**Kick-off: wooden humidor box for curing herbs**

Our herb-growing customers dry their crop, then let it mature in jars that they open and shake by hand. They want one wooden humidor box that keeps the herb at a steady humidity, sieves off its dust and collects the dust in a drawer below. We plan 1,500 a year.

What it has to do:

- **Capacity:** 400 g of dried herb, spread on at least 0.10 m² of sieve. Dust up to 0.12 mm falls through; anything over 0.15 mm stays on top.
- **Humidity:** about 60% inside, in rooms at 15 to 30 °C and 40 to 70% humidity. The user adds water once a week at most, and reads the humidity with the box shut, in steps of 5% or finer.
- **Storage:** it stands shut in a cabinet bay 530 mm wide, 380 mm deep and 120 mm high, fittings included. It is carried to a table to be opened.
- **Mass:** 2 kg empty, because it is carried every day.
- **Opening:** once a day for ten years. The lid stays open with both hands free, and survives a 20 N push at its free edge while someone holds the box.
- **Carrying:** lid and drawer stay shut when the box is tipped front down. Neither should need more than 20 N to open or close.
- **Cleaning:** the dust lands on a surface that can be scraped and washed without wetting the wood.
- **Smell:** nothing near the herb may taint it.

Cost aim: 55 dollars ex works, packed. Processes and suppliers are open. Please come back with a layout, the reasons for it, and an honest list of what falls short.

The designer's answer:

**Area first, then height**

The sieve sets the footprint. A single screen of 0.10 m² inside a 530 x 380 mm bay suggests a wide, shallow box. Two stacked screens would halve the footprint, but the upper one would drop its dust on the herb below instead of into the drawer. I take one screen and make the case 466 x 320 mm. With 11 mm walls, 1 mm of play round the sieve and a 10 mm frame, the open mesh is 422 x 276 mm, or 0.116 m².

The height is a stack. The drawer takes the lowest 19 mm. Ledges rise to 36 mm, the mesh lies at 39 mm, and its frame ends at 49 mm. Body and lid part at 80 mm, and the lid ends at 106 mm. That leaves about 45 mm above the mesh, even under the humidifiers.

**Wood that is light and can move**

The walls of body and lid hold 2 x (466 + 298) x 106 x 11 mm = 1.8 litres of wood. In cedar, at about 0.4 kg per litre, that is 0.7 kg; in oak it would be over 1.2 kg. Cedar is also the usual wood for humidors, though its scent may reach the herb, and I leave it bare so that it takes up and gives back moisture.

Thinner walls would save more, but the humidity dial stops me. I want it in the front wall, readable with the lid shut, and its body reaches 10.5 mm behind the bezel. In a 9 mm wall it would stand 1.5 mm inside, where the sieve passes 1 mm from the wall. So the walls are 11 mm.

Between 40 and 70% humidity, cedar moves about 1% across the grain. A solid bottom some 305 mm deep would grow 3 mm and force its joints. Bottom, lid panel and drawer floor are therefore 3 mm cedar-faced plywood, let into rebates. The 18 mm high drawer front grows only 0.2 mm, inside its 0.5 mm gap.

The corners are glued finger joints with 8 mm fingers, and the pattern runs on from body to lid. The slots are open at both faces, so a slotting cutter makes them without special tools. Where a rebate would show at a finger's end, it stops short.

**Holding the lid open**

Twenty newtons at the lid's free edge, 322 mm from the hinge axis, make 6.4 Nm. My first thought is hinges with a built-in stop. But a 13 mm leaf would pry about its far edge, 5 mm from the screws, so six screws would share 6,430 / 5 = 1,290 N, or 214 N each, straight out of the cedar. I don't trust a 2 mm screw with 7 mm of bite to do that for ten years.

Two folding stays do better. Pivoted 40 mm from the hinge axis, they pull at a lever of 20 mm: 6,430 / 20 / 2 = 161 N each. A 3 mm screw would be a poor pivot for that in cedar, so each stay end turns on a brass bush with a shank 5.9 mm thick and 7 mm deep. The mean pressure on the wood is 161 / (5.9 x 7) = 3.9 MPa; at the hole's mouth it is 3.9 x (1 + 6 x 4.9 / 7) = 20 MPa, because the arm pulls outside the wall. Cedar bears about 17 MPa under such a pin.

The stays sit outside, where they cost 4.25 mm a side but leave the rim unbroken. They stop the lid at 96.5 degrees. Its centre of mass is then about 35 mm behind the hinge axis, so its own weight holds it there.

**Closing the rim**

A gasket would hold vapour best. Even a soft one, at 0.1 N per mm round a 1,484 mm rim, needs about 150 N, and I expect only some 30 N from each of two small catches. It also brings a metre and a half of rubber near the herb. I use a stepped gap instead: lips inside the lid reach 4 mm into the body with 0.3 mm of play, and the flat rims meet. The lips also centre the lid. Two snap catches draw the rims together.

Water sits in two round sponge humidifiers under the lid, each held by a magnet so that it pulls off for wetting. Each sponge is 46 mm across and 12 mm thick, so the pair has 40 cm³.

**Sieve and dust**

The screen is polyester cloth with 0.136 mm openings, stretched oversize over a half-lapped cedar frame, bonded and trimmed. Cover strips protect its edge. The frame rests on ledges all round, so nothing falls past it, and lifts out by two undercut grips.

Dust could land on the drawer's plywood floor, but that can't be washed. A loose plate can. In 2 mm acrylic it would weigh 0.3 kg, but acrylic scratches under a scraper and holds dust by static. Glass takes the scraper, but at 427 x 288.5 x 2 mm x 2.5 g/cm³ = 0.62 kg it would bring the empty box to 2.63 kg. So the plate is 1 mm anodised aluminium: 427 x 288.5 x 1 mm x 2.7 g/cm³ = 0.33 kg.

That plate is only an eighth as stiff as the glass, and does less to hold up the plywood floor beneath it. I take the two as a strip from side to side, loaded with 0.000047 N/mm² over 429 mm. With 5,000 MPa for the plywood and 70,000 for the plate, their stiffness is 17,000 Nmm, and they sag 5 x 0.000047 x 429⁴ / (384 x 17,000) = 1.2 mm. If the plywood creeps to half its stiffness, it is 1.8 mm. In 1 mm of room the floor would rub, so it has 2 mm, and its face grain runs from side to side.

The plate's edges run under the drawer's sides and front rail, so it cannot lift. It slides out backward beneath the back rail, where two felt pads, squeezed by 0.8 mm, keep it from rattling. A hard swing could overcome their friction, so a brass turn button, let into the back rail, hangs behind the plate's edge. The button is L-shaped: a quarter turn frees the plate and raises the other arm 4.4 mm above the drawer, which then can't go home until the plate is locked again.

The drawer weighs about 6.9 N and must not drop out when tipped. A turn button would do, but has to be remembered. Magnets work by themselves: two pairs at the back draw the drawer home across 0.4 mm, and two pairs at the front lift it against the wall above, which closes the gap there. I estimate 13 N to open it.

Pulled too far, the drawer could fall on a foot. A second turn button, on the front of its back rail, stands up and meets the front ledge after 275 mm, while 21 mm of the drawer is still on the case's bottom. To wash the plate, the user lifts the sieve out, turns this button down from above and draws the drawer clear. It is drawn turned down.

**Made and bought**

At 1,500 a year the wood is saw, router and drilling-jig work, with the knobs turned. Strips and ledges have plain sections. The bushes are turned from brass bar, and the turn buttons are cut from 2 mm brass strip.

Hinges, stays, catches, humidifiers, dial, dust plate, magnets and screws are bought. I estimate 21,000 dollars for tools to make such fittings ourselves, which is 14 dollars a box in the first year against an aim of 55.

**Order of assembly**

The back wall gets its magnets, then the side walls, their ledges, the front wall, the long ledges and the bottom. Front magnets, keepers and dial follow. The lid is built apart, with panel, lips, humidifier magnets, catches and hinges, then screwed to the body. Bushes and stays go on next. The drawer is glued up and its stop screwed on, the plate is pushed in from behind and locked, and the drawer is slid in. The stop is turned up and the drawer shut. The sieve is lowered in, and the humidifiers are set on their magnets.

**Check against the brief**

The model that follows still has the sponges, which salt packs must replace. It can't be released without that change, the others named below and the buyer's answer on the mass.

- Bay: met. Over the stays' screws, the knobs and the stays' stop tabs, which stand out 9.3 mm behind the shut box, it is 474.5 x 340.3 x 106 mm, in 530 x 380 x 120 mm.
- Mass: missed. I estimate 2.34 kg against 2 kg, before the salt packs named below; even in aluminium, the dust plate is the largest single item. Would the buyer accept that? Thinner walls can't close the gap: they would have to lose half of their 0.7 kg, but the dial and the stays' bushes need the depth.
- Sieve area and dust size: met, with 0.116 m² against 0.10 m², and 0.136 mm between 0.12 and 0.15 mm. The mesh under 400 g: to be tested. Room for 400 g: not shown; 0.116 m² x 45 mm = 5.2 litres suits herb of 77 g per litre or more, so the buyer's must be weighed.
- Humidity of 60%: missed in rooms that stay above 60%, because the sponges only add moisture. In drier rooms, it and the weekly watering are to be tested at 15 and 30 °C; without a gasket, a week may be all it gives. Two-way salt packs for about 60%, which also absorb, must replace the sponges and their round cups, which are too small for them; how many last a week, and how the lid holds them, has to be worked out.
- Reading with the box shut: met, with marks every 2% against 5%.
- Lid staying open: met by its lean. The 20 N push may crush the wood round the bushes, whose shanks must become 8 mm thick and 9 mm deep, for 11 MPa at the mouth. Then that push and ten years of daily use: to be tested, above all the bushes in the cedar.
- Lid and drawer shut when tipped, and forces under 20 N: to be tested. I expect 7 to 15 N at a catch.
- Washable surface: missed by a trace of dust on the drawer's wooden sides, which the mesh overhangs by 0.5 mm, or 2 mm with all the play, and any that creeps over the plate's edges into the grooves or out under the back rail; the plate comes out alone. The sieve's rails must be 2 mm wider, which leaves 0.114 m² of mesh, and the gaps over the plate's edges, under the back rail too, need a seal.
- Taint: to be tested with the cedar itself, the chosen glues, the salt packs and the dial's rubber ring. If the cedar taints, a milder wood must replace it.
- Cost: not costed; quotes and working times are needed first. Bought fittings, plywood panels and plain saw cuts serve it.

My trade-offs have weak spots. The drawer has no lead-in. Its stop has to be turned up again after each wash; left down, it lets the drawer fall out, perhaps on a foot. It must be made to spring up by itself. How hard a pull the stop withstands is to be tested. The drawer's floor may sag 1.2 to 1.8 mm in 2 mm of room, and the plate sags with it, which widens the gap under the back rail; the floor's creep has to be measured before release. A torn mesh means a new sieve. Each keeper has one screw. An oiled catch may open at 4 to 5 N, and pressing only the tip of its lift lip tightens it. A sharp knock might drop a humidifier, which the salt packs' holder must prevent. There are no feet, and finger joints cut one board at a time are slow.

design.py (build123d, millimetres) builds the pieces and their assembly, and ends with product, the parts list, where each made piece names the folder of its shop programs. Its other words: bodies: what moves as one, the first standing still; joins: how the copies of a body hold; joints: a tree, each at 0 in the pose drawn; after: joints that move first; holds_by: the pair that keeps a setting, or hand, or load; stops: copies that meet at the end of a range; loops: pins that close a linkage; order: each copy with the way it comes from, and how far; show: about six seconds of the product at work; comes_out: pulls right out; bends: pressed aside as the other moves; carries: the load of its use; yearly: how many are made in a year; spec: the ratings, loads, sizes and flows of such a product. Part 1 of 2:

FILE: design.py
"""Cedar curing humidor with a sieve, a collecting drawer, two humidifiers and a hygrometer."""
from math import acos, atan2, cos, degrees, hypot, radians, sin, sqrt, tan

from build123d import *

# Case. Heights are those of the shut box.
WIDTH, DEPTH, HEIGHT = 466, 320, 106
WALL = 11
RIM = 80                                    # where body and lid meet
SILL = 19                                   # underside of the front wall
FINGER, FIRST_FINGER = 8, 12
FINGER_PLAY, FIT = 0.1, 0.3                 # room for glue: on a finger's flank, and round what is let in
PLY, REBATE, PANEL_R = 3, 7, 3              # panels and their rebates
LIP, LIP_PROUD, LIP_PLAY, LIP_R = 6, 4, 0.3, 2
LEDGE, LEDGE_TOP, TONGUE = 10, 36, 4
PLAY, SIEVE_PLAY = 0.5, 1                   # round the drawer and the sieve
LID_OPEN, DRAWER_OUT = 96.5, 153
INNER_W, INNER_D = WIDTH - 2 * WALL, DEPTH - 2 * WALL
FINGERS = range(FIRST_FINGER, HEIGHT, 2 * FINGER)
SLOT = FINGER + FINGER_PLAY
LONG_SLOTS = [(z - FINGER_PLAY / 2, z - FINGER_PLAY / 2 + SLOT) for z in FINGERS]
SIDE_SLOTS = [(0, FIRST_FINGER + FINGER_PLAY / 2)] + [(low + FINGER, high + FINGER) for low, high in LONG_SLOTS]
GROOVE = SIDE_SLOTS[1]                      # for the ledge; the corner fingers hide its ends
NOTCH = (0, GROOVE[1])                      # for the drawer front
LEDGE_L, TONGUE_Z = INNER_D - 2 * FIT, (GROOVE[0] + FIT / 2, GROOVE[1] - FIT / 2)
LONG_LEDGE = INNER_W - 2 * LEDGE - FIT      # closes the gap before and behind the sieve
LONG_LIP, SHORT_LIP = INNER_W - FIT, INNER_D - FIT

# Sieve
SIEVE_W, SIEVE_D, RAIL = INNER_W - 2 * SIEVE_PLAY, INNER_D - 2 * SIEVE_PLAY, 10
STRIP, MESH = 3, 0.3
GRIP_L, GRIP_H, GRIP_R = 14, 9, 3
HOUSING, UNDERCUT = 2, 10                   # the grip's ends lean out over the fingertips
GRIP_FOOT = GRIP_L - 2 * (GRIP_H - GRIP_R) * tan(radians(UNDERCUT))
RAIL_X, RAIL_Y = (SIEVE_W - RAIL) / 2, (SIEVE_D - RAIL) / 2
SIEVE_Z, SHORT_STRIP = LEDGE_TOP + STRIP + MESH, SIEVE_D - 2 * (RAIL + FIT)

# Drawer
DRAWER_W, DRAWER_D, DRAWER_TOP = INNER_W - 2 * PLAY, INNER_D - 2 * PLAY, SILL - PLAY
DRAWER_REBATE, DUST_T, DUST_PLAY = 7, 1, 1  # the dust plate is loose
DUST_GROOVE = 4                             # in sides and front rail; the plate slides out under the back rail
BUTTON_W, BUTTON_T, BUTTON_SEAT = 5, 2, 0.5  # turn buttons on the back rail; the drawer's stop is sunk less, to clear the back ledge
LOCK_L, STOP_L, STOP_X = 6.5, 9, 40
DUST_BACK = BUTTON_T + PLAY                 # behind the plate, for the button that locks it in
FLOOR_PLAY = 2                              # under the floor, which sags with the plate on it; its face grain runs from side to side
CROSS_L, FLOOR_TOP = DRAWER_W - 2 * (WALL - DRAWER_REBATE), 2 * PLY + FLOOR_PLAY
FLOOR_W, FLOOR_D = CROSS_L - 2 * FIT, DRAWER_D - 2 * FIT
DUST_W, DUST_D = DRAWER_W - 2 * (WALL - DUST_GROOVE + DUST_PLAY), DRAWER_D - RAIL + DUST_GROOVE - DUST_BACK
DUST_Y, GROOVE_TOP = (DRAWER_D - DUST_D) / 2 - DUST_BACK, FLOOR_TOP + DUST_T + FIT
PINCH_W, PINCH_L = 30, 40                   # finger notch in the floor, under the plate's back edge; the lock hangs into it
PAD_X, PAD_L, PAD_T, PAD_SQUEEZE = 203, 20, 4, 0.8  # medium wool felt (SAE F-5) under the back rail presses on the plate and keeps it from rattling
PAD_Z = FLOOR_TOP + DUST_T - PAD_SQUEEZE
KNOB_X, KNOB_Z, KNOB_D = 167, SILL / 2, 14
KNOB_DISH_D, KNOB_DISH = 12, 2
KNOB_L, KNOB_HEAD, KNOB_NECK_D, KNOB_FLARE = 11, 3, 9, 2.5
CATCH_X, CATCH_D = 178, 5                   # neodymium discs: two pairs lift the shut front against the sill and close the gap there
CATCH_H, CATCH_SEAT = 3, 3.2                # sunk, so that they don't rub
REAR_SEAT = 2.7                             # two pairs in back rail and back wall, 0.4 apart, draw the drawer home with 10 N
FIX_X, FIX_Z = 140, (GROOVE_TOP + DRAWER_TOP) / 2  # screws behind the drawer front

# Screws: diameter, length
HINGE_SCREW, LATCH_SCREW, DRAWER_SCREW = (2, 8), (2, 8), (2.5, 16)
STAY_SCREW, STAY_PITCH = (3, 6), 0.5        # M3
PILOT, CLEAR, SPARE = 0.7, 0.2, 0.5         # pilot per diameter; play in a clearance hole; depth under a tip
ROUND_HEAD = 0.7                            # height per diameter

# Hinges: stock brass butts, on the outside of the back
HINGE_X, HINGE_L, KNUCKLES, KNUCKLE_R = 162, 50, 10, 1.6
LEAF_W, LEAF_T, LEAF_PITCH, LEAF_HOLE, HINGE_PIN = 13, 1, 18, 8, 1.4
HINGE_OFF = KNUCKLE_R + 0.1
HINGE_Y = DEPTH / 2 + HINGE_OFF
LEAF_HOLES = (-LEAF_PITCH, 0, LEAF_PITCH)

# Stays: stock folding lid stays, on bushes
STAY_BACK, STAY_RISE = 40, 9                # pivots from the hinge and from the rim
ARM, ARM_W, ARM_T = 36, 7, 1.2
ARM_R, EYE_L = 4 * ARM_T, ARM_T + 0.15      # bend radius; length of the necks that the arms turn on
BUSH_D, FLANGE_D, FLANGE = 4.4, 8, 0.8      # the screw seats on the bush's neck, and the arm turns on it
SOCKET_D, SHANK_L = 6, 7                    # the bush's knurled shank is glued into the wood and takes the stay's pull
SHANK_D = SOCKET_D - 0.1
JOGGLE_AT, JOGGLE, LIFT = 5, 12, ARM_T + 0.05  # the upper arm steps out over the stop arm
JOGGLE_L = (LIFT - (2 * ARM_R + ARM_T) * (1 - cos(radians(JOGGLE)))) / sin(radians(JOGGLE))
RIVET_HEAD_D, RIVET_HEAD, RIVET_D, TAIL_D, PEEN_D, PEEN = 5.5, 0.8, 3.8, 2.8, 4.2, 0.5  # shoulder rivet of the knee
RIVET_L = RIVET_HEAD + EYE_L + LIFT - ARM_T  # to its shoulder
TAB_AT, TAB_W, TAB, TAB_L = 6, 3.5, 30, 2   # the stop tab beyond the knee
LUG = [(-1, -2), (3, -ARM_W / 2 - TAB_W), (TAB_AT, -ARM_W / 2 - TAB_W), (TAB_AT, -ARM_W / 2), (2, 2)]
STAY_Y = HINGE_Y - STAY_BACK
LID = Pos(0, HINGE_Y, RIM) * Rot(-LID_OPEN, 0, 0) * Pos(0, -HINGE_Y, -RIM)
FOOT, HEAD = Vector(0, STAY_Y, RIM - STAY_RISE), (LID * Pos(0, STAY_Y, RIM + STAY_RISE)).position
KNEE_BEND = 2 * degrees(acos((HEAD - FOOT).length / 2 / ARM))
ARM_SLOPE = degrees(atan2(HEAD.Z - FOOT.Z, HEAD.Y - FOOT.Y)) - KNEE_BEND / 2
KNEE = FOOT + Vector(0, ARM, 0).rotate(Axis.X, ARM_SLOPE)

# Latches: stock snap catches. The keeper's heights count from its screw, the clasp's from its pin.
LATCH_X, KEEPER_Z, PIN_Z = 167, RIM - 6, RIM + 4
KEEPER_W, KEEPER_MID, KEEPER_T, KEEPER_TOP, WING_LOW, KEEPER_LOW = 30, 19, 1, 5.5, -1, -3
NOSE_W, NOSE_TOP, NOSE_LOW, NOSE_R, SEAT_D = 10, 5, -4.4, 2, 4.4
BARB, BARB_R, LEAN = 3.2, 1.1, 6            # the hook snaps behind the rounded barb; the shut clasp leans out on the nose
KEEPER_GRIP, PEG_X, PEG_D, PEG_L, PEG_Y, DRAFT = 2.2, 11, 2, 3, 1.5, 2  # pegs stop the keeper turning
CLASP_T, CLASP_W, EAR_W, EAR, EAR_L, EAR_R, CLASP_OPEN = 0.4, 15, 18, 60, 4.5, 1.5, 170
PIN_D, PIN_GRIP, CURL, EYE_W, EYE_GAP = 2.5, 0.04, 300, 7, 0.2  # the plate's eye springs on the pin, so the clasp stays where it is put
PIN_END = (3.2, 0.3)                        # peened against the clasp's eyes
HOOK, HOOK_W, HOOK_L, SLIT, SLIT_AT, CLASP_NOTCH = 110, 6, 2.1, 0.7, 4, 2.2  # the tongue gives 0.5 as it snaps
CREST_R, THUMB, THUMB_L = 0.6, 55, 6        # the tongue turns back into a lift lip, 6 clear of the wall; pulling it opens the hook
DRAW = 0.1                                  # the shut hook presses on the barb and draws the rims together
PLATE_T, PLATE_R, PLATE_L, PLATE_SET = 0.5, 1, 17, 0.6  # slots let the latch be set up or down
PLATE_HOLE_X, PLATE_HOLE_Z = 4.5, 12        # folded right back, the clasp lies on the screws' heads
CLASP_R, EYE_R = PIN_D / 2, (PIN_D - PIN_GRIP) / 2  # inside the clasp's eyes, and inside the plate's
PIN_OFF = PLATE_T + ROUND_HEAD * LATCH_SCREW[0] + CLASP_T + CLASP_R
POST = PIN_OFF - PLATE_T - PLATE_R          # the upright between the plate and its eye
HOOK_DROP, CLASP_SHUT = PIN_Z - KEEPER_Z - NOSE_LOW - NOSE_R - DRAW, CLASP_OPEN - LEAN

# Humidifiers: stock round ones, with a push-on cover
POD_X, POD_D, POD_T, BEAD_R, BEAD, DOME = 82, 51, 0.4, 1.2, 140, 20
HOLE_D, HOLE_PITCH, HOLE_FIELD = 1.3, 3.2, 21
CUP_H, CUP_PLAY, SPONGE_D, SPONGE_H = 12.5, 0.15, 46, 12
MOUNT_D, MOUNT_H, MOUNT_SEAT = 20, 2, 0.5   # one magnet in the lid holds the steel cup with about 10 N
SKIRT_Z = 5                                 # the cup stands out behind the cover, to be held by
DIMPLES, DIMPLE_Z, DIMPLE_R, SNAP = 3, 7.5, 2, 0.3  # the cover pulls off with about 20 N to renew the sponge
WAIST_R, WAIST = 2.4, 20                    # the cup's groove, into which the dimples snap
BEAD_MID, CORNER = BEAD_R + POD_T / 2, BEAD_R + POD_T
BEAD_Z = CUP_H - sqrt(BEAD_R**2 - (BEAD_R - CUP_PLAY)**2)  # the cup's rim seats in the bead
DOME_R = ((POD_D - POD_T) / 2 - BEAD_MID * (1 - 2 * cos(radians(BEAD)))) / sin(radians(DOME)) - BEAD_MID
CUP_D = POD_D - 2 * (POD_T + CUP_PLAY)
GRID = [(i * HOLE_PITCH * cos(radians(30)), (j + i % 2 / 2) * HOLE_PITCH) for i in range(-8, 9) for j in range(-8, 9)]
PERFORATION = [at for at in GRID if hypot(*at) < HOLE_FIELD]

# Hygrometer
GAUGE_Z, BEZEL_D, BEZEL_H, BEZEL_R, DIAL_D = 52, 44, 4, 1.4, 38
SCALE, TICKS, TICK_W = 270, ((51, 1.5), (11, 3)), 0.4  # count and length: every 2% and every 10%
NEEDLE, NEEDLE_L, NEEDLE_TAIL = 187, 15, 5
SKIN, NEEDLE_AT, LENS_AT, VENTS, VENT_D, VENT_CIRCLE = 0.5, 1.3, 2, 6, 4, 20
GAUGE_D, GAUGE_L, BORE, RING_D, RING_CORD, RING_AT = 37, 10.5, 37.4, 35, 1.5, 4  # the ring is squeezed by a fifth, and still grips when the wood swells
LEAD_IN = 0.8                               # for the ring, under the bezel


def block(xs, ys, zs, mode=Mode.ADD):
    """A box between two values on each axis."""
    with Locations((min(xs), min(ys), min(zs))):
        Box(*(abs(b - a) for a, b in (xs, ys, zs)), align=Align.MIN, mode=mode)


def both(size):
    return (-size / 2, size / 2)


def face(x, z, lift=0):
    """A place on a board's outer face, with z pointing outward."""
    return Pos(x, -lift, z) * Rot(90, 0, 0)


def pilot(place, screw, grip):
    """Place, diameter and depth of the pilot for a screw that passes through `grip` first."""
    return place, PILOT * screw[0], screw[1] - grip + SPARE


def drill(holes):
    for place, d, depth in holes:
        with Locations(place):
            Cylinder(d / 2, depth, align=(Align.CENTER, Align.CENTER, Align.MAX), mode=Mode.SUBTRACT)


def formed(start, heading, moves, thick):
    """Section of bent sheet, whose middle line runs by lengths and (radius, angle) bends."""
    at, way = Vector(start), Vector(1, 0).rotate(Axis.Z, heading)
    with BuildSketch() as section:
        with BuildLine():
            for move in moves:
                edge = JernArc(at, way, *move) if isinstance(move, tuple) else Line(at, at + way * move)
                at, way = edge @ 1, edge % 1
        trace(line_width=thick)
    return section.sketch


# Holes in the boards. A board lies along x with its outer face at y = 0.
SIDES = (-1, 1)
FRONT_HOLES = ([pilot(face(s * LATCH_X, KEEPER_Z), LATCH_SCREW, KEEPER_GRIP) for s in SIDES]
               + [(face(s * LATCH_X + t * PEG_X, KEEPER_Z + PEG_Y), PEG_D + CLEAR, PEG_L + SPARE) for s in SIDES for t in SIDES]
               + [(Pos(s * CATCH_X, WALL / 2, SILL) * Rot(180, 0, 0), CATCH_D + CLEAR, CATCH_SEAT) for s in SIDES])
BACK_HOLES, LID_BACK_HOLES = ([pilot(face(s * HINGE_X + x, RIM + up * LEAF_HOLE), HINGE_SCREW, LEAF_T)
                               for s in SIDES for x in LEAF_HOLES] for up in SIDES)
REAR_SEATS = [(Pos(s * CATCH_X, WALL, FIX_Z) * Rot(-90, 0, 0), CATCH_D + CLEAR, REAR_SEAT) for s in SIDES]
BACK_RAIL_HOLES = [(Pos(0, RAIL - WALL) * place, d, depth) for place, d, depth in REAR_SEATS]
LOCK, STOP = Pos(0, RAIL - BUTTON_T, FIX_Z) * Rot(-90, 0, 0), Pos(STOP_X, BUTTON_SEAT, FIX_Z) * Rot(90, 0, 0)
BUTTON_HOLES = [pilot(place, HINGE_SCREW, BUTTON_T) for place in (LOCK, STOP)]
MOUNT_SEATS = [(Pos(s * POD_X, 0) * Rot(180, 0, 0), MOUNT_D + CLEAR, MOUNT_SEAT) for s in SIDES]
LID_FRONT_HOLES = [pilot(face(s * LATCH_X + t * PLATE_HOLE_X, PIN_Z + PLATE_HOLE_Z), LATCH_SCREW, PLATE_T) for s in SIDES for t in SIDES]
SIDE_HOLES, LID_SIDE_HOLES = ({s: [(face(s * STAY_Y, RIM + up * STAY_RISE), SOCKET_D, SHANK_L + SPARE)] for s in SIDES} for up in SIDES)
DRAWER_FRONT_HOLES = ([pilot(face(s * KNOB_X, KNOB_Z), DRAWER_SCREW, KNOB_L - KNOB_DISH) for s in SIDES]
                      + [pilot(Pos(s * FIX_X, WALL, FIX_Z) * Rot(-90, 0, 0), DRAWER_SCREW, RAIL) for s in SIDES]
                      + [(Pos(s * CATCH_X, WALL / 2, DRAWER_TOP), CATCH_D + CLEAR, CATCH_SEAT) for s in SIDES])


def fingered(length, heights, slots):
    """A wall's board with the slots of its finger joints."""
    block(both(length), (0, WALL), heights)
    for slot in slots:
        for s in SIDES:
            block((s * length / 2, s * (length / 2 - WALL)), (0, WALL), slot, Mode.SUBTRACT)


def panel(play=0):
    with BuildSketch() as outline:
        RectangleRounded(INNER_W + 2 * (REBATE - play), INNER_D + 2 * (REBATE - play), PANEL_R)
    return outline.sketch


def rebate(z):
    """The stopped rebate that takes a panel in a long wall."""
    extrude(Pos(0, DEPTH / 2, z) * panel(), PLY, mode=Mode.SUBTRACT)


def make_front_wall():
    with BuildPart() as wall:
        fingered(WIDTH, (SILL, RIM), LONG_SLOTS[1:])
        drill(FRONT_HOLES)
        with Locations(face(0, GAUGE_Z)):
            CounterSinkHole(BORE / 2, BORE / 2 + LEAD_IN, counter_sink_angle=90)
    return wall.part


def make_back_wall():
    with BuildPart() as wall:
        fingered(WIDTH, (0, RIM), LONG_SLOTS)
        rebate(0)
        drill(BACK_HOLES + REAR_SEATS)
    return wall.part


def make_side_wall(side):
    with BuildPart() as wall:
        fingered(DEPTH, (0, RIM), SIDE_SLOTS)
        block((-side * DEPTH / 2, -side * INNER_D / 2), (0, WALL), NOTCH, Mode.SUBTRACT)
        block(both(DEPTH), (WALL - REBATE, WALL), (0, PLY), Mode.SUBTRACT)
        block(both(DEPTH), (WALL - TONGUE, WALL), GROOVE, Mode.SUBTRACT)
        drill(SIDE_HOLES[side])
    return wall.part


def make_bottom():
    with BuildPart() as bottom:
        extrude(panel(FIT), PLY)
        split(bisect_by=Plane.XZ.offset(INNER_D / 2), keep=Keep.BOTTOM)
    return bottom.part


def make_ledge():
    with BuildPart() as ledge:
        block(both(LEDGE_L), (0, LEDGE), (SILL, LEDGE_TOP))
        block(both(LEDGE_L), (FIT - TONGUE, 0), TONGUE_Z)
    return ledge.part


def make_long_ledge():
    with BuildPart() as ledge:
        block(both(LONG_LEDGE), (0, LEDGE), (SILL, LEDGE_TOP))
    return ledge.part


def make_lid_long_rail(holes):
    with BuildPart() as rail:
        fingered(WIDTH, (RIM, HEIGHT), LONG_SLOTS)
        rebate(HEIGHT - PLY)
        drill(holes)
    return rail.part


def make_lid_side_rail(side):
    with BuildPart() as rail:
        fingered(DEPTH, (RIM, HEIGHT), SIDE_SLOTS)
        block(both(DEPTH), (WALL - REBATE, WALL), (HEIGHT - PLY, HEIGHT), Mode.SUBTRACT)
        drill(LID_SIDE_HOLES[side])
    return rail.part


def make_lid_panel():
    with BuildPart() as top:
        extrude(panel(FIT), PLY)
        drill(MOUNT_SEATS)
    return top.part


def make_lip(length):
    with BuildPart() as lip:
        block(both(length), (0, LIP), (0, HEIGHT - PLY - RIM))
        block(both(length), (LIP_PLAY, LIP), (-LIP_PROUD, 0))
        fillet(lip.edges().filter_by(Axis.X).group_by(Axis.Z)[0], LIP_R)
        for s in SIDES:
            split(bisect_by=Plane((s * length / 2, 0, 0), z_dir=(s, 1, 0)), keep=Keep.BOTTOM)
    return lip.part


def make_sieve_rail(length, housed=False):
    with BuildPart() as rail:
        block(both(length), both(RAIL), (0, RAIL))
        for s in SIDES:
            block((s * length / 2, s * (length / 2 - RAIL)), both(RAIL), (RAIL / 2, RAIL), Mode.SUBTRACT)
        if housed:
            block(both(GRIP_FOOT + FIT), both(RAIL), (RAIL - HOUSING, RAIL), Mode.SUBTRACT)
    return rail.part


def make_grip():
    with BuildPart() as grip:
        block(both(GRIP_L), both(RAIL), (-HOUSING, GRIP_H))
        fillet(grip.edges().filter_by(Axis.Y).group_by(Axis.Z)[-1], GRIP_R)
        for s in SIDES:
            split(bisect_by=Plane(Pos(s * GRIP_FOOT / 2, 0) * Rot(0, s * (90 + UNDERCUT), 0)), keep=Keep.BOTTOM)
    return grip.part


def make_flat(length, width, thick):
    with BuildPart() as flat:
        block(both(length), both(width), (0, thick))
    return flat.part


def make_drawer_front():
    with BuildPart() as front:
        block(both(WIDTH), (0, WALL), (PLAY, DRAWER_TOP))
        drill(DRAWER_FRONT_HOLES)
    return front.part


def make_drawer_side():
    with BuildPart() as side:
        block(both(DRAWER_D), (0, WALL), (PLY, DRAWER_TOP))
        block(both(DRAWER_D), (WALL - DRAWER_REBATE, WALL), (PLY, FLOOR_TOP), Mode.SUBTRACT)
        block(both(DRAWER_D), (WALL - DUST_GROOVE, WALL), (FLOOR_TOP, GROOVE_TOP), Mode.SUBTRACT)
        for s in SIDES:
            block((s * DRAWER_D / 2, s * (DRAWER_D / 2 - RAIL)), (WALL - DRAWER_REBATE, WALL), (PLY, DRAWER_TOP), Mode.SUBTRACT)
    return side.part


def make_drawer_front_rail():
    with BuildPart() as rail:
        block(both(CROSS_L), (0, RAIL), (FLOOR_TOP, DRAWER_TOP))
        block(both(CROSS_L), (0, DUST_GROOVE), (FLOOR_TOP, GROOVE_TOP), Mode.SUBTRACT)
        with Locations(*[face(s * FIX_X, FIX_Z) for s in SIDES]):
            CounterSinkHole((DRAWER_SCREW[0] + CLEAR) / 2, DRAWER_SCREW[0], counter_sink_angle=90)
    return rail.part


def make_drawer_back_rail():
    with BuildPart() as rail:
        block(both(CROSS_L), (0, RAIL), (GROOVE_TOP, DRAWER_TOP))
        for s in SIDES:
            block([s * PAD_X + x for x in both(PAD_L + FIT)], (0, RAIL), (GROOVE_TOP, PAD_Z + PAD_T), Mode.SUBTRACT)
        block((-LOCK_L - BUTTON_W, BUTTON_W / 2), (RAIL - BUTTON_T, RAIL), (GROOVE_TOP, DRAWER_TOP), Mode.SUBTRACT)
        with BuildSketch(Plane(STOP)):
            with Locations((-(STOP_L + BUTTON_W / 2) / 2, BUTTON_W)):
                RectangleRounded(STOP_L + 1.5 * BUTTON_W, 3 * BUTTON_W, BUTTON_W / 2 - PLAY)
        extrude(amount=BUTTON_SEAT, mode=Mode.SUBTRACT)
        drill(BACK_RAIL_HOLES + BUTTON_HOLES)
    return rail.part

def make_drawer_floor():
    with BuildPart() as floor:
        with BuildSketch():
            Rectangle(FLOOR_W, FLOOR_D)
            with Locations((0, FLOOR_D / 2)):
                SlotOverall(2 * PINCH_L, PINCH_W, rotation=90, mode=Mode.SUBTRACT)
        extrude(amount=PLY)
    return floor.part


def make_knob():
    neck, head, screw = KNOB_NECK_D / 2, KNOB_D / 2, DRAWER_SCREW[0]
    with BuildPart() as knob:
        with BuildSketch(Plane.XZ):
            with BuildLine():
                cove = JernArc((neck, KNOB_L - KNOB_HEAD - KNOB_FLARE), (0, 1), KNOB_FLARE, -90)
                Polyline(cove @ 1, (head, KNOB_L), (KNOB_DISH_D / 2, KNOB_L), (screw, KNOB_L - KNOB_DISH),
                         (0, KNOB_L - KNOB_DISH), (0, 0), (neck, 0), cove @ 0)
            make_face()
        revolve()
        with Locations((0, 0, KNOB_L - KNOB_DISH)):
            CounterSinkHole((screw + CLEAR) / 2, screw, counter_sink_angle=90)
    return knob.part


def make_stepped(*steps, bore=0):
    """A round piece of (diameter, length) steps, upward from z = 0."""
    with BuildPart() as piece:
        z = 0
        for d, length in steps:
            with Locations((0, 0, z + length / 2)):
                Cylinder(d / 2, length)
            z += length
        if bore:
            Hole(bore / 2)
    return piece.part


def make_bush():
    return make_stepped((BUSH_D, EYE_L), (FLANGE_D, FLANGE), (SHANK_D, SHANK_L), bore=STAY_SCREW[0])


def make_button(length, *turns):
    """A turn button, with an arm at each of these angles round its screw."""
    with BuildPart() as button:
        with BuildSketch():
            with Locations(*[Rot(0, 0, turn) * Pos(length / 2, 0) for turn in turns]):
                SlotCenterToCenter(length, BUTTON_W)
        extrude(amount=BUTTON_T)
        with Locations((0, 0, BUTTON_T)):
            CounterSinkHole((HINGE_SCREW[0] + CLEAR) / 2, HINGE_SCREW[0], counter_sink_angle=90)
    return button.part


# Bought parts
def arm_outline(knee_hole, side=0):
    """An arm from its pivot to the knee; with a side, it has the lug of that hand."""
    with BuildSketch() as outline:
        with Locations((ARM / 2, 0)):
            SlotCenterToCenter(ARM, ARM_W)
        Circle((BUSH_D + CLEAR) / 2, mode=Mode.SUBTRACT)
        with Locations(Pos(ARM, 0) * Rot(0, 0, side * KNEE_BEND)):
            if side:
                Polygon(*[(x, side * y) for x, y in LUG][::side], align=None)
            Circle(knee_hole / 2, mode=Mode.SUBTRACT)
    return outline.sketch


def make_upper_arm():
    r = ARM_R + ARM_T / 2
    moves = [JOGGLE_AT + ARM_W, (r, JOGGLE), JOGGLE_L, (r, -JOGGLE), ARM]
    with BuildPart() as arm:
        extrude(Plane.XZ * formed((-ARM_W, ARM_T / 2), 0, moves, ARM_T), ARM_W, both=True)
        extrude(arm_outline(RIVET_D + CLEAR), LIFT + 2 * ARM_T, mode=Mode.INTERSECT)
    return arm.part

def make_stop_arm(side):
    tab = formed((TAB_AT, ARM_T / 2), 0, [(ARM_R + ARM_T / 2, TAB), TAB_L], ARM_T)
    middle = Pos(ARM, 0) * Rot(0, 0, side * KNEE_BEND) * Plane.XZ.offset(side * (ARM_W + TAB_W) / 2).location
    with BuildPart() as arm:
        extrude(arm_outline(TAIL_D + CLEAR / 2, side), ARM_T)
        extrude(middle * tab, TAB_W / 2, both=True)
    return arm.part


def make_rivet():
    return make_stepped((RIVET_HEAD_D, RIVET_HEAD), (RIVET_D, RIVET_L - RIVET_HEAD), (TAIL_D, ARM_T), (PEEN_D, PEEN))


def make_keeper():
    rise = PIN_Z - KEEPER_Z
    with BuildPart() as nose:
        with BuildSketch():
            with BuildLine():
                arc = ThreePointArc((-NOSE_W / 2, KEEPER_LOW), (0, NOSE_LOW), (NOSE_W / 2, KEEPER_LOW))
                Polyline(arc @ 1, (NOSE_W / 2, NOSE_TOP), (-NOSE_W / 2, NOSE_TOP), arc @ 0)
            make_face()
        extrude(amount=-BARB)
        fillet(nose.edges().group_by(Axis.Z)[0].filter_by(GeomType.CIRCLE), BARB_R)
        fillet(nose.edges().group_by(Axis.Z)[-1], NOSE_R)
        block(both(NOSE_W), (KEEPER_LOW, NOSE_TOP), (-NOSE_R, -2 * PIN_OFF))
    with BuildPart() as keeper:
        add(Pos(0, rise, PIN_OFF) * Rot(-LEAN, 0, 0) * Pos(0, -rise, CLASP_R) * nose.part)
        split(bisect_by=Plane.XY)
        block(both(KEEPER_W), (WING_LOW, KEEPER_TOP), (0, KEEPER_T))
        block(both(KEEPER_MID), (KEEPER_LOW, KEEPER_TOP), (0, KEEPER_T))
        with BuildSketch(Plane.YX):
            with Locations(*[(PEG_Y, s * PEG_X) for s in SIDES]):
                Circle(PEG_D / 2)
        extrude(amount=PEG_L, taper=DRAFT)
        with Locations((0, 0, 2 * PIN_OFF)):
            CounterBoreHole((LATCH_SCREW[0] + CLEAR) / 2, SEAT_D / 2, 2 * PIN_OFF - KEEPER_GRIP)
    return keeper.part


def plate_outline():
    with BuildSketch() as outline:
        Rectangle(CLASP_W, PLATE_L, align=(Align.CENTER, Align.MIN))
        fillet(outline.vertices().group_by(Axis.Y)[-1], EAR_R)
        with Locations(*[(s * PLATE_HOLE_X, PLATE_HOLE_Z) for s in SIDES]):
            SlotCenterToCenter(2 * PLATE_SET, LATCH_SCREW[0] + CLEAR, rotation=90, mode=Mode.SUBTRACT)
    return outline.sketch


def make_clasp_plate():
    moves = [EYE_R - PLATE_R, (PLATE_R + PLATE_T / 2, -90), POST, (EYE_R + PLATE_T / 2, -CURL)]
    with BuildPart() as plate:
        extrude(Plane.XZ.offset(-PIN_OFF) * plate_outline(), PLATE_T)
        extrude(Plane.YZ * formed((PIN_OFF - PLATE_T / 2, 0), 270, moves, PLATE_T), EYE_W / 2, both=True)
    return plate.part


def make_clasp():
    r, bend, crest = (inside + CLASP_T / 2 for inside in (CLASP_R, NOSE_R, CREST_R))
    eye = formed((-r, 0), 90, [(r, -CURL)], CLASP_T)
    ears = formed((-r, -HOOK_DROP), 270, [(bend, EAR), EAR_L], CLASP_T)
    hook = formed((-r, -SLIT_AT), 270, [HOOK_DROP - SLIT_AT, (bend, HOOK), HOOK_L, (crest, -HOOK - THUMB), THUMB_L], CLASP_T)
    with BuildPart() as clasp:
        with BuildSketch(Plane.XZ.offset(r)):
            Polygon((-EAR_W / 2, -HOOK_DROP), (EAR_W / 2, -HOOK_DROP), (CLASP_W / 2, 0), (-CLASP_W / 2, 0), align=None)
        extrude(amount=CLASP_T / 2, both=True)
        extrude(Plane.YZ * eye, CLASP_W / 2, both=True)
        extrude(Plane.YZ * ears, EAR_W / 2, both=True)
        block(both(EYE_W + 2 * EYE_GAP), both(4 * r), both(2 * CLASP_NOTCH), Mode.SUBTRACT)
        block(both(HOOK_W + 2 * SLIT), both(4 * PIN_OFF), (-SLIT_AT, -2 * HOOK_DROP), Mode.SUBTRACT)
        fillet(clasp.edges().filter_by(lambda e: e.length < 1.1 * CLASP_T).group_by(Axis.Z)[0], EAR_R)
        extrude(Plane.YZ * hook, HOOK_W / 2, both=True)
        fillet(clasp.edges().filter_by(lambda e: e.length < 1.1 * CLASP_T).group_by(Axis.Z)[0], EAR_R)
    return clasp.part


def make_cover():
    skirt_bead_gutter_dome = [BEAD_Z - SKIRT_Z, (BEAD_MID, BEAD), (BEAD_MID, 90 - BEAD - DOME), (DOME_R, DOME)]
    with BuildPart() as cover:
        revolve(Plane.XZ * formed(((POD_D - POD_T) / 2, SKIRT_Z), 90, skirt_bead_gutter_dome, POD_T))
        with Locations((0, 0, DIMPLE_Z)), PolarLocations(CUP_D / 2 - SNAP + DIMPLE_R, DIMPLES):
            Sphere(DIMPLE_R)
            Sphere(DIMPLE_R - POD_T, mode=Mode.SUBTRACT)
        with BuildSketch():
            Circle(POD_D)
            Circle(POD_D / 2, mode=Mode.SUBTRACT)
            with Locations(*PERFORATION):
                Circle(HOLE_D / 2)
        extrude(amount=2 * CUP_H, mode=Mode.SUBTRACT)
    return cover.part


def make_cup():
    half = 2 * WAIST_R * sin(radians(WAIST))
    wall = [DIMPLE_Z - half - CORNER, (WAIST_R, WAIST), (WAIST_R, -2 * WAIST), (WAIST_R, WAIST), CUP_H - DIMPLE_Z - half]
    with BuildPart() as cup:
        revolve(Plane.XZ * formed((0, POD_T / 2), 0, [CUP_D / 2 - CORNER, (BEAD_MID, 90), *wall], POD_T))
    return cup.part


def make_disc(d, thick, bore=0):
    with BuildPart() as disc:
        with BuildSketch():
            Circle(d / 2)
            if bore:
                Circle(bore / 2, mode=Mode.SUBTRACT)
        extrude(amount=thick)
    return disc.part


def make_hinge_leaf(up):
    pitch = HINGE_L / KNUCKLES
    with BuildPart() as leaf:
        block(both(HINGE_L), (0, -LEAF_T), (up * (HINGE_OFF + 0.1), up * LEAF_W))
        for k in range(up > 0, KNUCKLES, 2):
            x = (k + 0.5) * pitch - HINGE_L / 2
            block((x - pitch / 2 + 0.05, x + pitch / 2 - 0.05), (0, -LEAF_T), (0, up * LEAF_W))
            with Locations(Pos(x, -HINGE_OFF) * Rot(0, 90, 0)):
                Cylinder(KNUCKLE_R, pitch - 0.1)
        with Locations(Pos(0, -HINGE_OFF) * Rot(0, 90, 0)):
            if up > 0:
                Cylinder(HINGE_PIN / 2 + 0.03, HINGE_L, mode=Mode.SUBTRACT)
            else:
                Cylinder(HINGE_PIN / 2, HINGE_L - 0.1)
        with Locations(*[face(x, up * LEAF_HOLE, LEAF_T) for x in LEAF_HOLES]):
            CounterSinkHole((HINGE_SCREW[0] + CLEAR) / 2, HINGE_SCREW[0], counter_sink_angle=90)
    return leaf.part


def make_gauge_case():
    with BuildPart() as case:
        with BuildSketch(Plane.XZ) as section:
            Polygon((0, -GAUGE_L), (GAUGE_D / 2, -GAUGE_L), (GAUGE_D / 2, 0), (BEZEL_D / 2, 0), (BEZEL_D / 2, BEZEL_H), (DIAL_D / 2, BEZEL_H),
                    (DIAL_D / 2, SKIN), (RING_D / 2 - SKIN, SKIN), (RING_D / 2 - SKIN, SKIN - GAUGE_L), (0, SKIN - GAUGE_L), align=None)
            fillet(section.vertices().group_by(Axis.Y)[-1], BEZEL_R)
            with Locations((RING_D / 2, -RING_AT)):
                Rectangle(RING_CORD, RING_CORD + 0.5, align=(Align.MIN, Align.CENTER), mode=Mode.SUBTRACT)
        revolve()
        with PolarLocations(VENT_CIRCLE / 2, VENTS):
            Hole(VENT_D / 2)
    return case.part


def make_dial():
    with BuildPart() as dial:
        add(make_disc(DIAL_D, SKIN, 1.1))
        with BuildSketch(Plane.XY.offset(SKIN)):
            for count, length in TICKS:
                with PolarLocations(DIAL_D / 2 - 2, count, 90 - SCALE / 2, SCALE, endpoint=True):
                    Rectangle(length, TICK_W, align=(Align.MAX, Align.CENTER))
        extrude(amount=-0.2, mode=Mode.SUBTRACT)
    return dial.part


def make_needle():
    with BuildPart() as needle:
        with BuildSketch():
            Polygon((-NEEDLE_TAIL, -0.7), (NEEDLE_L, -0.2), (NEEDLE_L, 0.2), (-NEEDLE_TAIL, 0.7), align=None)
            Circle(2)
        extrude(amount=0.4)
        with Locations((0, 0, -0.6)):
            Cylinder(0.5, 1.2)
        with Locations((0, 0, -1.05)):
            Cylinder(1.5, 0.3)
    return needle.part


def make_lens():
    with BuildPart() as lens:
        with BuildSketch(Plane.XZ):
            with BuildLine():
                crown = TangentArc((0, 2), (DIAL_D / 2, 0.6), tangent=(1, 0))
                Polyline(crown @ 1, (DIAL_D / 2, 0), (0, 0), crown @ 0)
            make_face()
        revolve()
    return lens.part


def make_o_ring():
    with BuildPart() as ring:
        Torus((RING_D + RING_CORD) / 2, RING_CORD / 2)
    return ring.part


def make_screw(d, length, round_head=False, pointed=True):
    point, tip = (1.2 * d, 0.1) if pointed else (0.1 * d, 0.4 * d)
    with BuildPart() as screw:
        with BuildSketch(Plane.XZ):
            with BuildLine():
                if round_head:
                    head = TangentArc((0, ROUND_HEAD * d), (d, 0), tangent=(1, 0))
                else:
                    head = Line((0, 0), (d, 0))
                Polyline(head @ 1, (d / 2, 0 if round_head else -d / 2), (d / 2, point - length), (tip, -length), (0, -length), head @ 0)
            make_face()
        revolve()
        if round_head:
            block(both(2 * d), both(d / 4), (0.3 * d, d), Mode.SUBTRACT)
    return screw.part


# Places
FRONT, BACK = (Rot(0, 0, turn) * Pos(0, -DEPTH / 2) for turn in (0, 180))
SIDE = {s: Rot(0, 0, 90 * s) * Pos(0, -WIDTH / 2) for s in SIDES}
DRAWER = Pos(0, -DRAWER_OUT)
TRAY = DRAWER * Pos(0, -PLAY)
LOCK_AT, STOP_AT = (TRAY * Pos(0, DRAWER_D / 2 - RAIL) * place for place in (LOCK, STOP))
GAUGE = FRONT * face(0, GAUGE_Z)
PIVOT = {s: LID * FRONT * Pos(s * LATCH_X, -PIN_OFF, PIN_Z) for s in SIDES}
POD = {s: LID * Pos(s * POD_X, 0, HEIGHT - PLY + MOUNT_SEAT - MOUNT_H) * Rot(180, 0, 0) for s in SIDES}


def on_side(s, point, lift, toward=None):
    """A place outside a side wall, with x turned toward another point."""
    way = toward - point if toward else Vector(0, s, 0)
    return SIDE[s] * face(s * point.Y, point.Z, lift) * Rot(0, 0, degrees(atan2(way.Z, s * way.Y)))


if __name__ == "__main__":
    ledge, long_lip, short_lip, grip, knob = make_ledge(), make_lip(LONG_LIP), make_lip(SHORT_LIP), make_grip(), make_knob()
    long_rail, short_rail = make_sieve_rail(SIEVE_W), make_sieve_rail(SIEVE_D, housed=True)
    long_strip, short_strip, drawer_side = make_flat(SIEVE_W, RAIL, STRIP), make_flat(SHORT_STRIP, RAIL, STRIP), make_drawer_side()
    upper_arm, keeper, clasp_plate, clasp = make_upper_arm(), make_keeper(), make_clasp_plate(), make_clasp()
    cover, cup, sponge, mount = make_cover(), make_cup(), make_disc(SPONGE_D, SPONGE_H), make_disc(MOUNT_D, MOUNT_H)
    leaf, flap, catch, pin = make_hinge_leaf(-1), make_hinge_leaf(1), make_disc(CATCH_D, CATCH_H), make_stepped(PIN_END, (PIN_D, CLASP_W), PIN_END)
    bush, rivet, long_ledge, pad = make_bush(), make_rivet(), make_long_ledge(), make_flat(PAD_L, RAIL, PAD_T)
    hinge_screw, drawer_screw = make_screw(*HINGE_SCREW), make_screw(*DRAWER_SCREW)
    latch_screw, stay_screw = make_screw(*LATCH_SCREW, round_head=True), make_screw(*STAY_SCREW, round_head=True, pointed=False)
    assembly = Compound(children=[
        BACK * make_back_wall(),  # Back wall-1
        FRONT * make_front_wall(),  # Front wall-1
        SIDE[-1] * make_side_wall(-1),  # Left wall-1
        SIDE[1] * make_side_wall(1),  # Right wall-1
        Location() * make_bottom(),  # Bottom-1
        *[SIDE[s] * Pos(0, WALL) * ledge for s in SIDES],  # Ledge
        *[wall * Pos(0, WALL) * long_ledge for wall in (FRONT, BACK)],  # Long ledge
        LID * BACK * make_lid_long_rail(LID_BACK_HOLES),  # Lid back rail-1
        LID * FRONT * make_lid_long_rail(LID_FRONT_HOLES),  # Lid front rail-1
        LID * SIDE[-1] * make_lid_side_rail(-1),  # Lid left rail-1
        LID * SIDE[1] * make_lid_side_rail(1),  # Lid right rail-1
        LID * Pos(0, 0, HEIGHT - PLY) * make_lid_panel(),  # Lid panel-1
        *[LID * wall * Pos(0, WALL, RIM) * long_lip for wall in (FRONT, BACK)],  # Long lip
        *[LID * SIDE[s] * Pos(0, WALL, RIM) * short_lip for s in SIDES],  # Short lip
        *[Pos(0, s * RAIL_Y, SIEVE_Z + RAIL) * Rot(180, 0, 0) * long_rail for s in SIDES],  # Sieve long rail
        *[Pos(s * RAIL_X, 0, SIEVE_Z) * Rot(0, 0, 90) * short_rail for s in SIDES],  # Sieve short rail
        *[Pos(s * RAIL_X, 0, SIEVE_Z + RAIL) * Rot(0, 0, 90) * grip for s in SIDES],  # Sieve grip
        Pos(0, 0, SIEVE_Z - MESH) * make_flat(SIEVE_W, SIEVE_D, MESH),  # Mesh-1
        *[Pos(0, s * RAIL_Y, LEDGE_TOP) * long_strip for s in SIDES],  # Long strip
        *[Pos(s * RAIL_X, 0, LEDGE_TOP) * Rot(0, 0, 90) * short_strip for s in SIDES],  # Short strip
        DRAWER * FRONT * make_drawer_front(),  # Drawer front-1
        *[TRAY * SIDE[s] * Pos(0, WALL + PLAY) * drawer_side for s in SIDES],  # Drawer side
        TRAY * Pos(0, RAIL - DRAWER_D / 2) * Rot(0, 0, 180) * make_drawer_front_rail(),  # Drawer front rail-1
        TRAY * Pos(0, DRAWER_D / 2 - RAIL) * make_drawer_back_rail(),  # Drawer back rail-1
        *[TRAY * Pos(s * PAD_X, (DRAWER_D - RAIL) / 2, PAD_Z) * pad for s in SIDES],  # Felt pad
        TRAY * Pos(0, 0, FLOOR_TOP - PLY) * make_drawer_floor(),  # Drawer floor-1
        TRAY * Pos(0, DUST_Y, FLOOR_TOP) * make_flat(DUST_W, DUST_D, DUST_T),  # Dust plate-1
        *[DRAWER * FRONT * face(s * KNOB_X, KNOB_Z) * knob for s in SIDES],  # Knob
        *[DRAWER * FRONT * face(s * KNOB_X, KNOB_Z, KNOB_L - KNOB_DISH) * drawer_screw for s in SIDES],  # Drawer screw
        *[DRAWER * FRONT * Pos(s * FIX_X, WALL + RAIL, FIX_Z) * Rot(-90, 0, 0) * drawer_screw for s in SIDES],  # Drawer screw
        *[FRONT * Pos(s * CATCH_X, WALL / 2, SILL + CATCH_SEAT - CATCH_H) * catch for s in SIDES],  # Catch magnet
        *[DRAWER * FRONT * Pos(s * CATCH_X, WALL / 2, DRAWER_TOP - CATCH_SEAT) * catch for s in SIDES],  # Catch magnet

        *[BACK * place * Pos(0, 0, -REAR_SEAT) * catch for place, *_ in REAR_SEATS],  # Catch magnet
        *[TRAY * Pos(0, DRAWER_D / 2 - RAIL) * place * Pos(0, 0, -REAR_SEAT) * catch for place, *_ in BACK_RAIL_HOLES],  # Catch magnet
        *[BACK * Pos(-s * HINGE_X, 0, RIM) * leaf for s in SIDES],  # Hinge leaf
        *[LID * BACK * Pos(-s * HINGE_X, 0, RIM) * flap for s in SIDES],  # Hinge flap
        *[BACK * place * Pos(0, 0, LEAF_T) * hinge_screw for place, *_ in BACK_HOLES],  # Hinge screw
        *[LID * BACK * place * Pos(0, 0, LEAF_T) * hinge_screw for place, *_ in LID_BACK_HOLES],  # Hinge screw
        *[place * Pos(0, 0, BUTTON_T) * hinge_screw for place in (LOCK_AT, STOP_AT)],  # Hinge screw
        LOCK_AT * make_button(LOCK_L, 90, 180),  # Plate lock-1
        STOP_AT * make_button(STOP_L, 180),  # Drawer stop-1
        on_side(-1, FOOT, FLANGE, KNEE) * make_stop_arm(-1),  # Left stop arm-1
        on_side(1, FOOT, FLANGE, KNEE) * make_stop_arm(1),  # Right stop arm-1
        *[on_side(s, HEAD, FLANGE, KNEE) * upper_arm for s in SIDES],  # Upper arm
        *[on_side(s, KNEE, FLANGE + ARM_T + RIVET_L) * Rot(180, 0, 0) * rivet for s in SIDES],  # Knee rivet
        *[on_side(s, at, FLANGE + EYE_L) * Rot(180, 0, 0) * bush for at in (FOOT, HEAD) for s in SIDES],  # Stay bush
        *[on_side(s, at, FLANGE + EYE_L) * stay_screw for at in (FOOT, HEAD) for s in SIDES],  # Stay screw
        *[FRONT * face(s * LATCH_X, KEEPER_Z) * keeper for s in SIDES],  # Keeper
        *[PIVOT[s] * clasp_plate for s in SIDES],  # Clasp plate
        *[PIVOT[s] * Rot(-CLASP_OPEN, 0, 0) * clasp for s in SIDES],  # Clasp
        *[PIVOT[s] * Pos(-CLASP_W / 2 - PIN_END[1], 0) * Rot(0, 90, 0) * pin for s in SIDES],  # Clasp pin
        *[FRONT * face(s * LATCH_X, KEEPER_Z, KEEPER_GRIP) * latch_screw for s in SIDES],  # Latch screw
        *[LID * FRONT * place * Pos(0, 0, PLATE_T) * latch_screw for place, *_ in LID_FRONT_HOLES],  # Latch screw
        *[POD[s] * Pos(0, 0, -MOUNT_H) * mount for s in SIDES],  # Humidifier magnet
        *[POD[s] * cup for s in SIDES],  # Humidifier cup
        *[POD[s] * Pos(0, 0, POD_T) * sponge for s in SIDES],  # Sponge
        *[POD[s] * cover for s in SIDES],  # Humidifier cover
        GAUGE * make_gauge_case(),  # Hygrometer case-1
        GAUGE * Pos(0, 0, SKIN) * make_dial(),  # Hygrometer dial-1
        GAUGE * Pos(0, 0, NEEDLE_AT) * Rot(0, 0, NEEDLE) * make_needle(),  # Hygrometer needle-1
        GAUGE * Pos(0, 0, LENS_AT) * make_lens(),  # Hygrometer lens-1
        GAUGE * Pos(0, 0, -RING_AT) * make_o_ring(),  # Sealing ring-1
    ])


def copies(name, *numbers):
    return [f"{name}-{n}" for n in numbers or (1, 2)]


def made(name, material, finish, **more):
    return {name: {"folder": name.lower().replace(" ", "_"), "material": material, "finish": finish, **more}}


def bought(name, unit, material, finish, grams, **more):
    return {name: {"bought": unit, "material": material, "finish": finish, "grams": grams, **more}}

def put(names, way, travel=30):
    return {"put": [names] if isinstance(names, str) else names, "from": list(way), "travel": travel}


def glued(these, those):
    return [[a, b, "glue"] for a in these for b in those]


def screw_thread(d, length, pitch):
    return [{"male": True, "d": d, "pitch": pitch, "from": [0, 0, -d / 2], "to": [0, 0, -length]}]


X, Y, Z = Vector(1, 0, 0), Vector(0, 1, 0), Vector(0, 0, 1)
LID_BACK, LID_TOP = Y.rotate(Axis.X, -LID_OPEN), Z.rotate(Axis.X, -LID_OPEN)
CEDAR = ["Back wall", "Front wall", "Left wall", "Right wall", "Ledge", "Long ledge", "Lid back rail", "Lid front rail", "Lid left rail", "Lid right rail",
         "Long lip", "Short lip", "Sieve long rail", "Sieve short rail", "Sieve grip", "Long strip", "Short strip",
         "Drawer front", "Drawer side", "Drawer front rail", "Drawer back rail", "Knob"]
SIDE_WALLS, LID_SIDES, LID_LONGS = ["Left wall-1", "Right wall-1"], ["Lid left rail-1", "Lid right rail-1"], ["Lid front rail-1", "Lid back rail-1"]
DRAWER_RAILS, STRIPS = ["Drawer front rail-1", "Drawer back rail-1"], copies("Long strip") + copies("Short strip")
SIEVE_RAILS = copies("Sieve long rail") + copies("Sieve short rail")
GAUGE_PARTS = ["Hygrometer case-1", "Hygrometer dial-1", "Hygrometer needle-1", "Hygrometer lens-1"]
HANDS = [(-1, 1, "left", "Left stop arm-1"), (1, 2, "right", "Right stop arm-1")]
HONEY = "oak"
HINGE, HYGROMETER = "brass butt hinge 50 x 26", "dial hygrometer 44 mm, 0 to 100% RH"
STAY, LATCH = f"folding lid stay {2 * ARM} mm, brass plated and lacquered", "snap catch for boxes, brass plated and lacquered"
HUMIDIFIER = f"round sponge humidifier {POD_D} mm with push-on cover"

product = {
    "name": "Cedar curing humidor with sieve and drawer",
    "yearly": 1500,
    "pieces": {
        **{name: entry for piece in CEDAR for name, entry in made(piece, "cedar", HONEY).items()},
        **made("Bottom", "plywood", HONEY), **made("Lid panel", "plywood", HONEY), **made("Drawer floor", "plywood", HONEY),
        **made("Mesh", "fabric", "white fabric"),  # polyester screen of 136 micrometres, stretched oversize over the frame, bonded and trimmed; drawn as a sheet
        **made("Felt pad", "felt", "brown felt"), **made("Stay bush", "brass C360", "brass"),
        **made("Plate lock", "brass C360", "brass"), **made("Drawer stop", "brass C360", "brass"),
        **bought("Left stop arm", STAY, "steel", "brass", 2.8), **bought("Right stop arm", STAY, "steel", "brass", 2.8),
        **bought("Upper arm", STAY, "steel", "brass", 2.5), **bought("Knee rivet", STAY, "steel", "brass", 0.4),
        **bought("Keeper", f"keeper {KEEPER_W} mm of the {LATCH}", "zinc", "brass", 3.5),
        **bought("Clasp plate", LATCH, "spring steel", "brass", 1.3), **bought("Clasp pin", LATCH, "brass", "brass", 0.7),
        **bought("Clasp", LATCH, "spring steel", "brass", 1.1, flexible=True),  # only its tongue is meant to give
        **bought("Humidifier cover", HUMIDIFIER, "brass", "brass", 10), **bought("Humidifier cup", HUMIDIFIER, "stainless steel 430", "brass", 11),
        **bought("Sponge", HUMIDIFIER, "foam", "dark grey foam", 0.6),
        **bought("Dust plate", f"anodised aluminium sheet {DUST_W:g} x {DUST_D:g} x {DUST_T}, edges rounded", "aluminium",
                 "#b8babc paint", 333),  # not painted: the grey stands for the anodising
        "Hinge leaf": {"bought": HINGE, "material": "brass", "finish": "brass", "grams": 7},
        "Hinge flap": {"bought": HINGE, "material": "brass", "finish": "brass", "grams": 6},
        "Hygrometer case": {"bought": HYGROMETER, "material": "brass", "finish": "brass", "grams": 14},
        "Hygrometer dial": {"bought": HYGROMETER, "material": "aluminium", "finish": "#a88a45 paint", "grams": 1.5},
        "Hygrometer needle": {"bought": HYGROMETER, "material": "aluminium", "finish": "black paint", "grams": 0.1},
        "Hygrometer lens": {"bought": HYGROMETER, "material": "acrylic", "finish": "clear", "grams": 2},
        "Sealing ring": {"bought": f"ORING {RING_D}x{RING_CORD}"},
        "Catch magnet": {"bought": f"MAGNET {CATCH_D}x{CATCH_H}"},
        "Humidifier magnet": {"bought": f"MAGNET {MOUNT_D}x{MOUNT_H}"},
        "Hinge screw": {"bought": "WOOD %gx%g" % HINGE_SCREW, "finish": "brass"},
        "Drawer screw": {"bought": "WOOD %gx%g" % DRAWER_SCREW, "finish": "brass"},
        **bought("Latch screw", "round-head wood screw DIN 96, %g x %g" % LATCH_SCREW, "steel", "brass", 0.2, threads=screw_thread(*LATCH_SCREW, -0.9)),
        **bought("Stay screw", "slotted round-head screw M%g x %g" % STAY_SCREW, "steel", "brass", 0.5, threads=screw_thread(*STAY_SCREW, STAY_PITCH)),
    },
    "bodies": {
        "case": ["Back wall-1"],
        "lid": [*LID_LONGS, *LID_SIDES, "Lid panel-1", *copies("Hinge screw", *range(7, 13)), *copies("Latch screw", 3, 4, 5, 6),
                *copies("Stay bush", 3, 4), *copies("Stay screw", 3, 4), *copies("Humidifier magnet"),
                *[c for name in ("Long lip", "Short lip", "Hinge flap", "Clasp plate", "Humidifier cup", "Sponge", "Humidifier cover") for c in copies(name)]],
        "drawer": ["Drawer front-1", *DRAWER_RAILS, *copies("Drawer side"), "Drawer floor-1", *copies("Felt pad"), *copies("Knob"),
                   *copies("Drawer screw", 1, 2, 3, 4), *copies("Catch magnet", 3, 4, 7, 8), *copies("Hinge screw", 13, 14)],
        "dust plate": ["Dust plate-1"],
        "plate lock": ["Plate lock-1"],
        "drawer stop": ["Drawer stop-1"],
        "sieve": [*SIEVE_RAILS, *copies("Sieve grip"), "Mesh-1", *STRIPS],
        "needle": ["Hygrometer needle-1"],
        **{f"{hand} stop arm": [arm, f"Knee rivet-{n}"] for s, n, hand, arm in HANDS},
        **{f"{hand} upper arm": [f"Upper arm-{n}"] for s, n, hand, arm in HANDS},
        **{f"{hand} clasp": [f"Clasp-{n}", f"Clasp pin-{n}"] for s, n, hand, arm in HANDS},
    },
    "joins": [
        *glued(SIDE_WALLS, ["Back wall-1", "Front wall-1", "Bottom-1"]), ["Bottom-1", "Back wall-1", "glue"],
        *glued(LID_SIDES, LID_LONGS), *glued(["Lid panel-1"], LID_SIDES + LID_LONGS + copies("Humidifier magnet")),
        *glued(copies("Sieve long rail"), copies("Sieve short rail")), *glued(["Mesh-1"], SIEVE_RAILS + STRIPS),
        *glued(copies("Drawer side"), DRAWER_RAILS), *glued(["Drawer floor-1"], copies("Drawer side") + ["Drawer front rail-1"]),
        *glued(["Drawer front-1"], ["Drawer front rail-1", *copies("Knob"), *copies("Catch magnet", 3, 4)]), *glued(["Front wall-1"], copies("Catch magnet")),
        *glued(["Drawer back rail-1"], copies("Felt pad") + copies("Catch magnet", 7, 8)),
        *glued(["Back wall-1"], ["Long ledge-2", *copies("Catch magnet", 5, 6)]), ["Long ledge-1", "Front wall-1", "glue"],
        ["Sealing ring-1", "Front wall-1", "press"], ["Sealing ring-1", "Hygrometer case-1", "press"],
        *[join for s, n, hand, arm in HANDS for join in (
            [f"Ledge-{n}", SIDE_WALLS[n - 1], "glue"], [f"Long lip-{n}", LID_LONGS[n - 1], "glue"], [f"Short lip-{n}", LID_SIDES[n - 1], "glue"],
            [f"Sieve grip-{n}", f"Sieve short rail-{n}", "glue"],
            [f"Stay bush-{n}", SIDE_WALLS[n - 1], "glue"], [f"Stay bush-{n + 2}", LID_SIDES[n - 1], "glue"],
            [f"Humidifier cup-{n}", f"Humidifier magnet-{n}", "magnet"], [f"Humidifier cover-{n}", f"Humidifier cup-{n}", "snap"])],
    ],
    "joints": [
        {"name": "lid", "type": "hinge", "on": "case", "moves": "lid", "at": [0, HINGE_Y, RIM], "axis": X, "range": [0, LID_OPEN]},
        {"name": "drawer", "type": "slide", "on": "case", "moves": "drawer", "at": [0, -DEPTH / 2, KNOB_Z], "axis": Y,
         "range": [DRAWER_OUT - DRAWER_D - WALL, DRAWER_OUT], "comes_out": True},  # shut, the catch magnets hold it across a gap
        {"name": "plate lock", "type": "hinge", "on": "drawer", "moves": "plate lock", "at": LOCK_AT.position, "axis": Y, "range": [0, 90]},
        {"name": "drawer stop", "type": "hinge", "on": "drawer", "moves": "drawer stop", "at": STOP_AT.position, "axis": Y, "range": [0, 90]},  # up, its tight screw holds it
        {"name": "dust plate", "type": "slide", "on": "drawer", "moves": "dust plate", "at": (TRAY * Pos(0, DUST_Y, FLOOR_TOP)).position, "axis": Y,
         "range": [0, DUST_D + DUST_BACK], "comes_out": True, "after": {"drawer": DRAWER_OUT - DRAWER_D - WALL, "plate lock": 90},
         "holds_by": ["Felt pad-1", "Dust plate-1"]},
        {"name": "sieve", "type": "slide", "on": "case", "moves": "sieve", "at": [0, 0, SIEVE_Z], "axis": Z, "range": [0, RIM - LEDGE_TOP], "comes_out": True},
        {"name": "needle", "type": "hinge", "on": "case", "moves": "needle", "at": GAUGE.position, "axis": Y,
         "range": [NEEDLE - 90 - SCALE / 2, NEEDLE - 90 + SCALE / 2], "holds_by": "load"},
        *[joint for s, n, hand, arm in HANDS for joint in (
            {"name": f"{hand} stay", "type": "hinge", "on": "case", "moves": f"{hand} stop arm", "at": on_side(s, FOOT, FLANGE).position, "axis": X},
            {"name": f"{hand} knee", "type": "hinge", "on": f"{hand} stop arm", "moves": f"{hand} upper arm", "at": on_side(s, KNEE, FLANGE + LIFT).position, "axis": X},
            {"name": f"{hand} clasp", "type": "hinge", "on": "lid", "moves": f"{hand} clasp", "at": PIVOT[s].position, "axis": X,
             "range": [CLASP_OPEN - 180, CLASP_SHUT], "after": {"lid": LID_OPEN}, "holds_by": [f"Clasp-{n}", f"Keeper-{n}"]})],  # open, the tight pin holds it
    ],
    "loops": [{"between": [f"{hand} upper arm", "lid"], "at": on_side(s, HEAD, FLANGE).position, "axis": X} for s, n, hand, arm in HANDS],
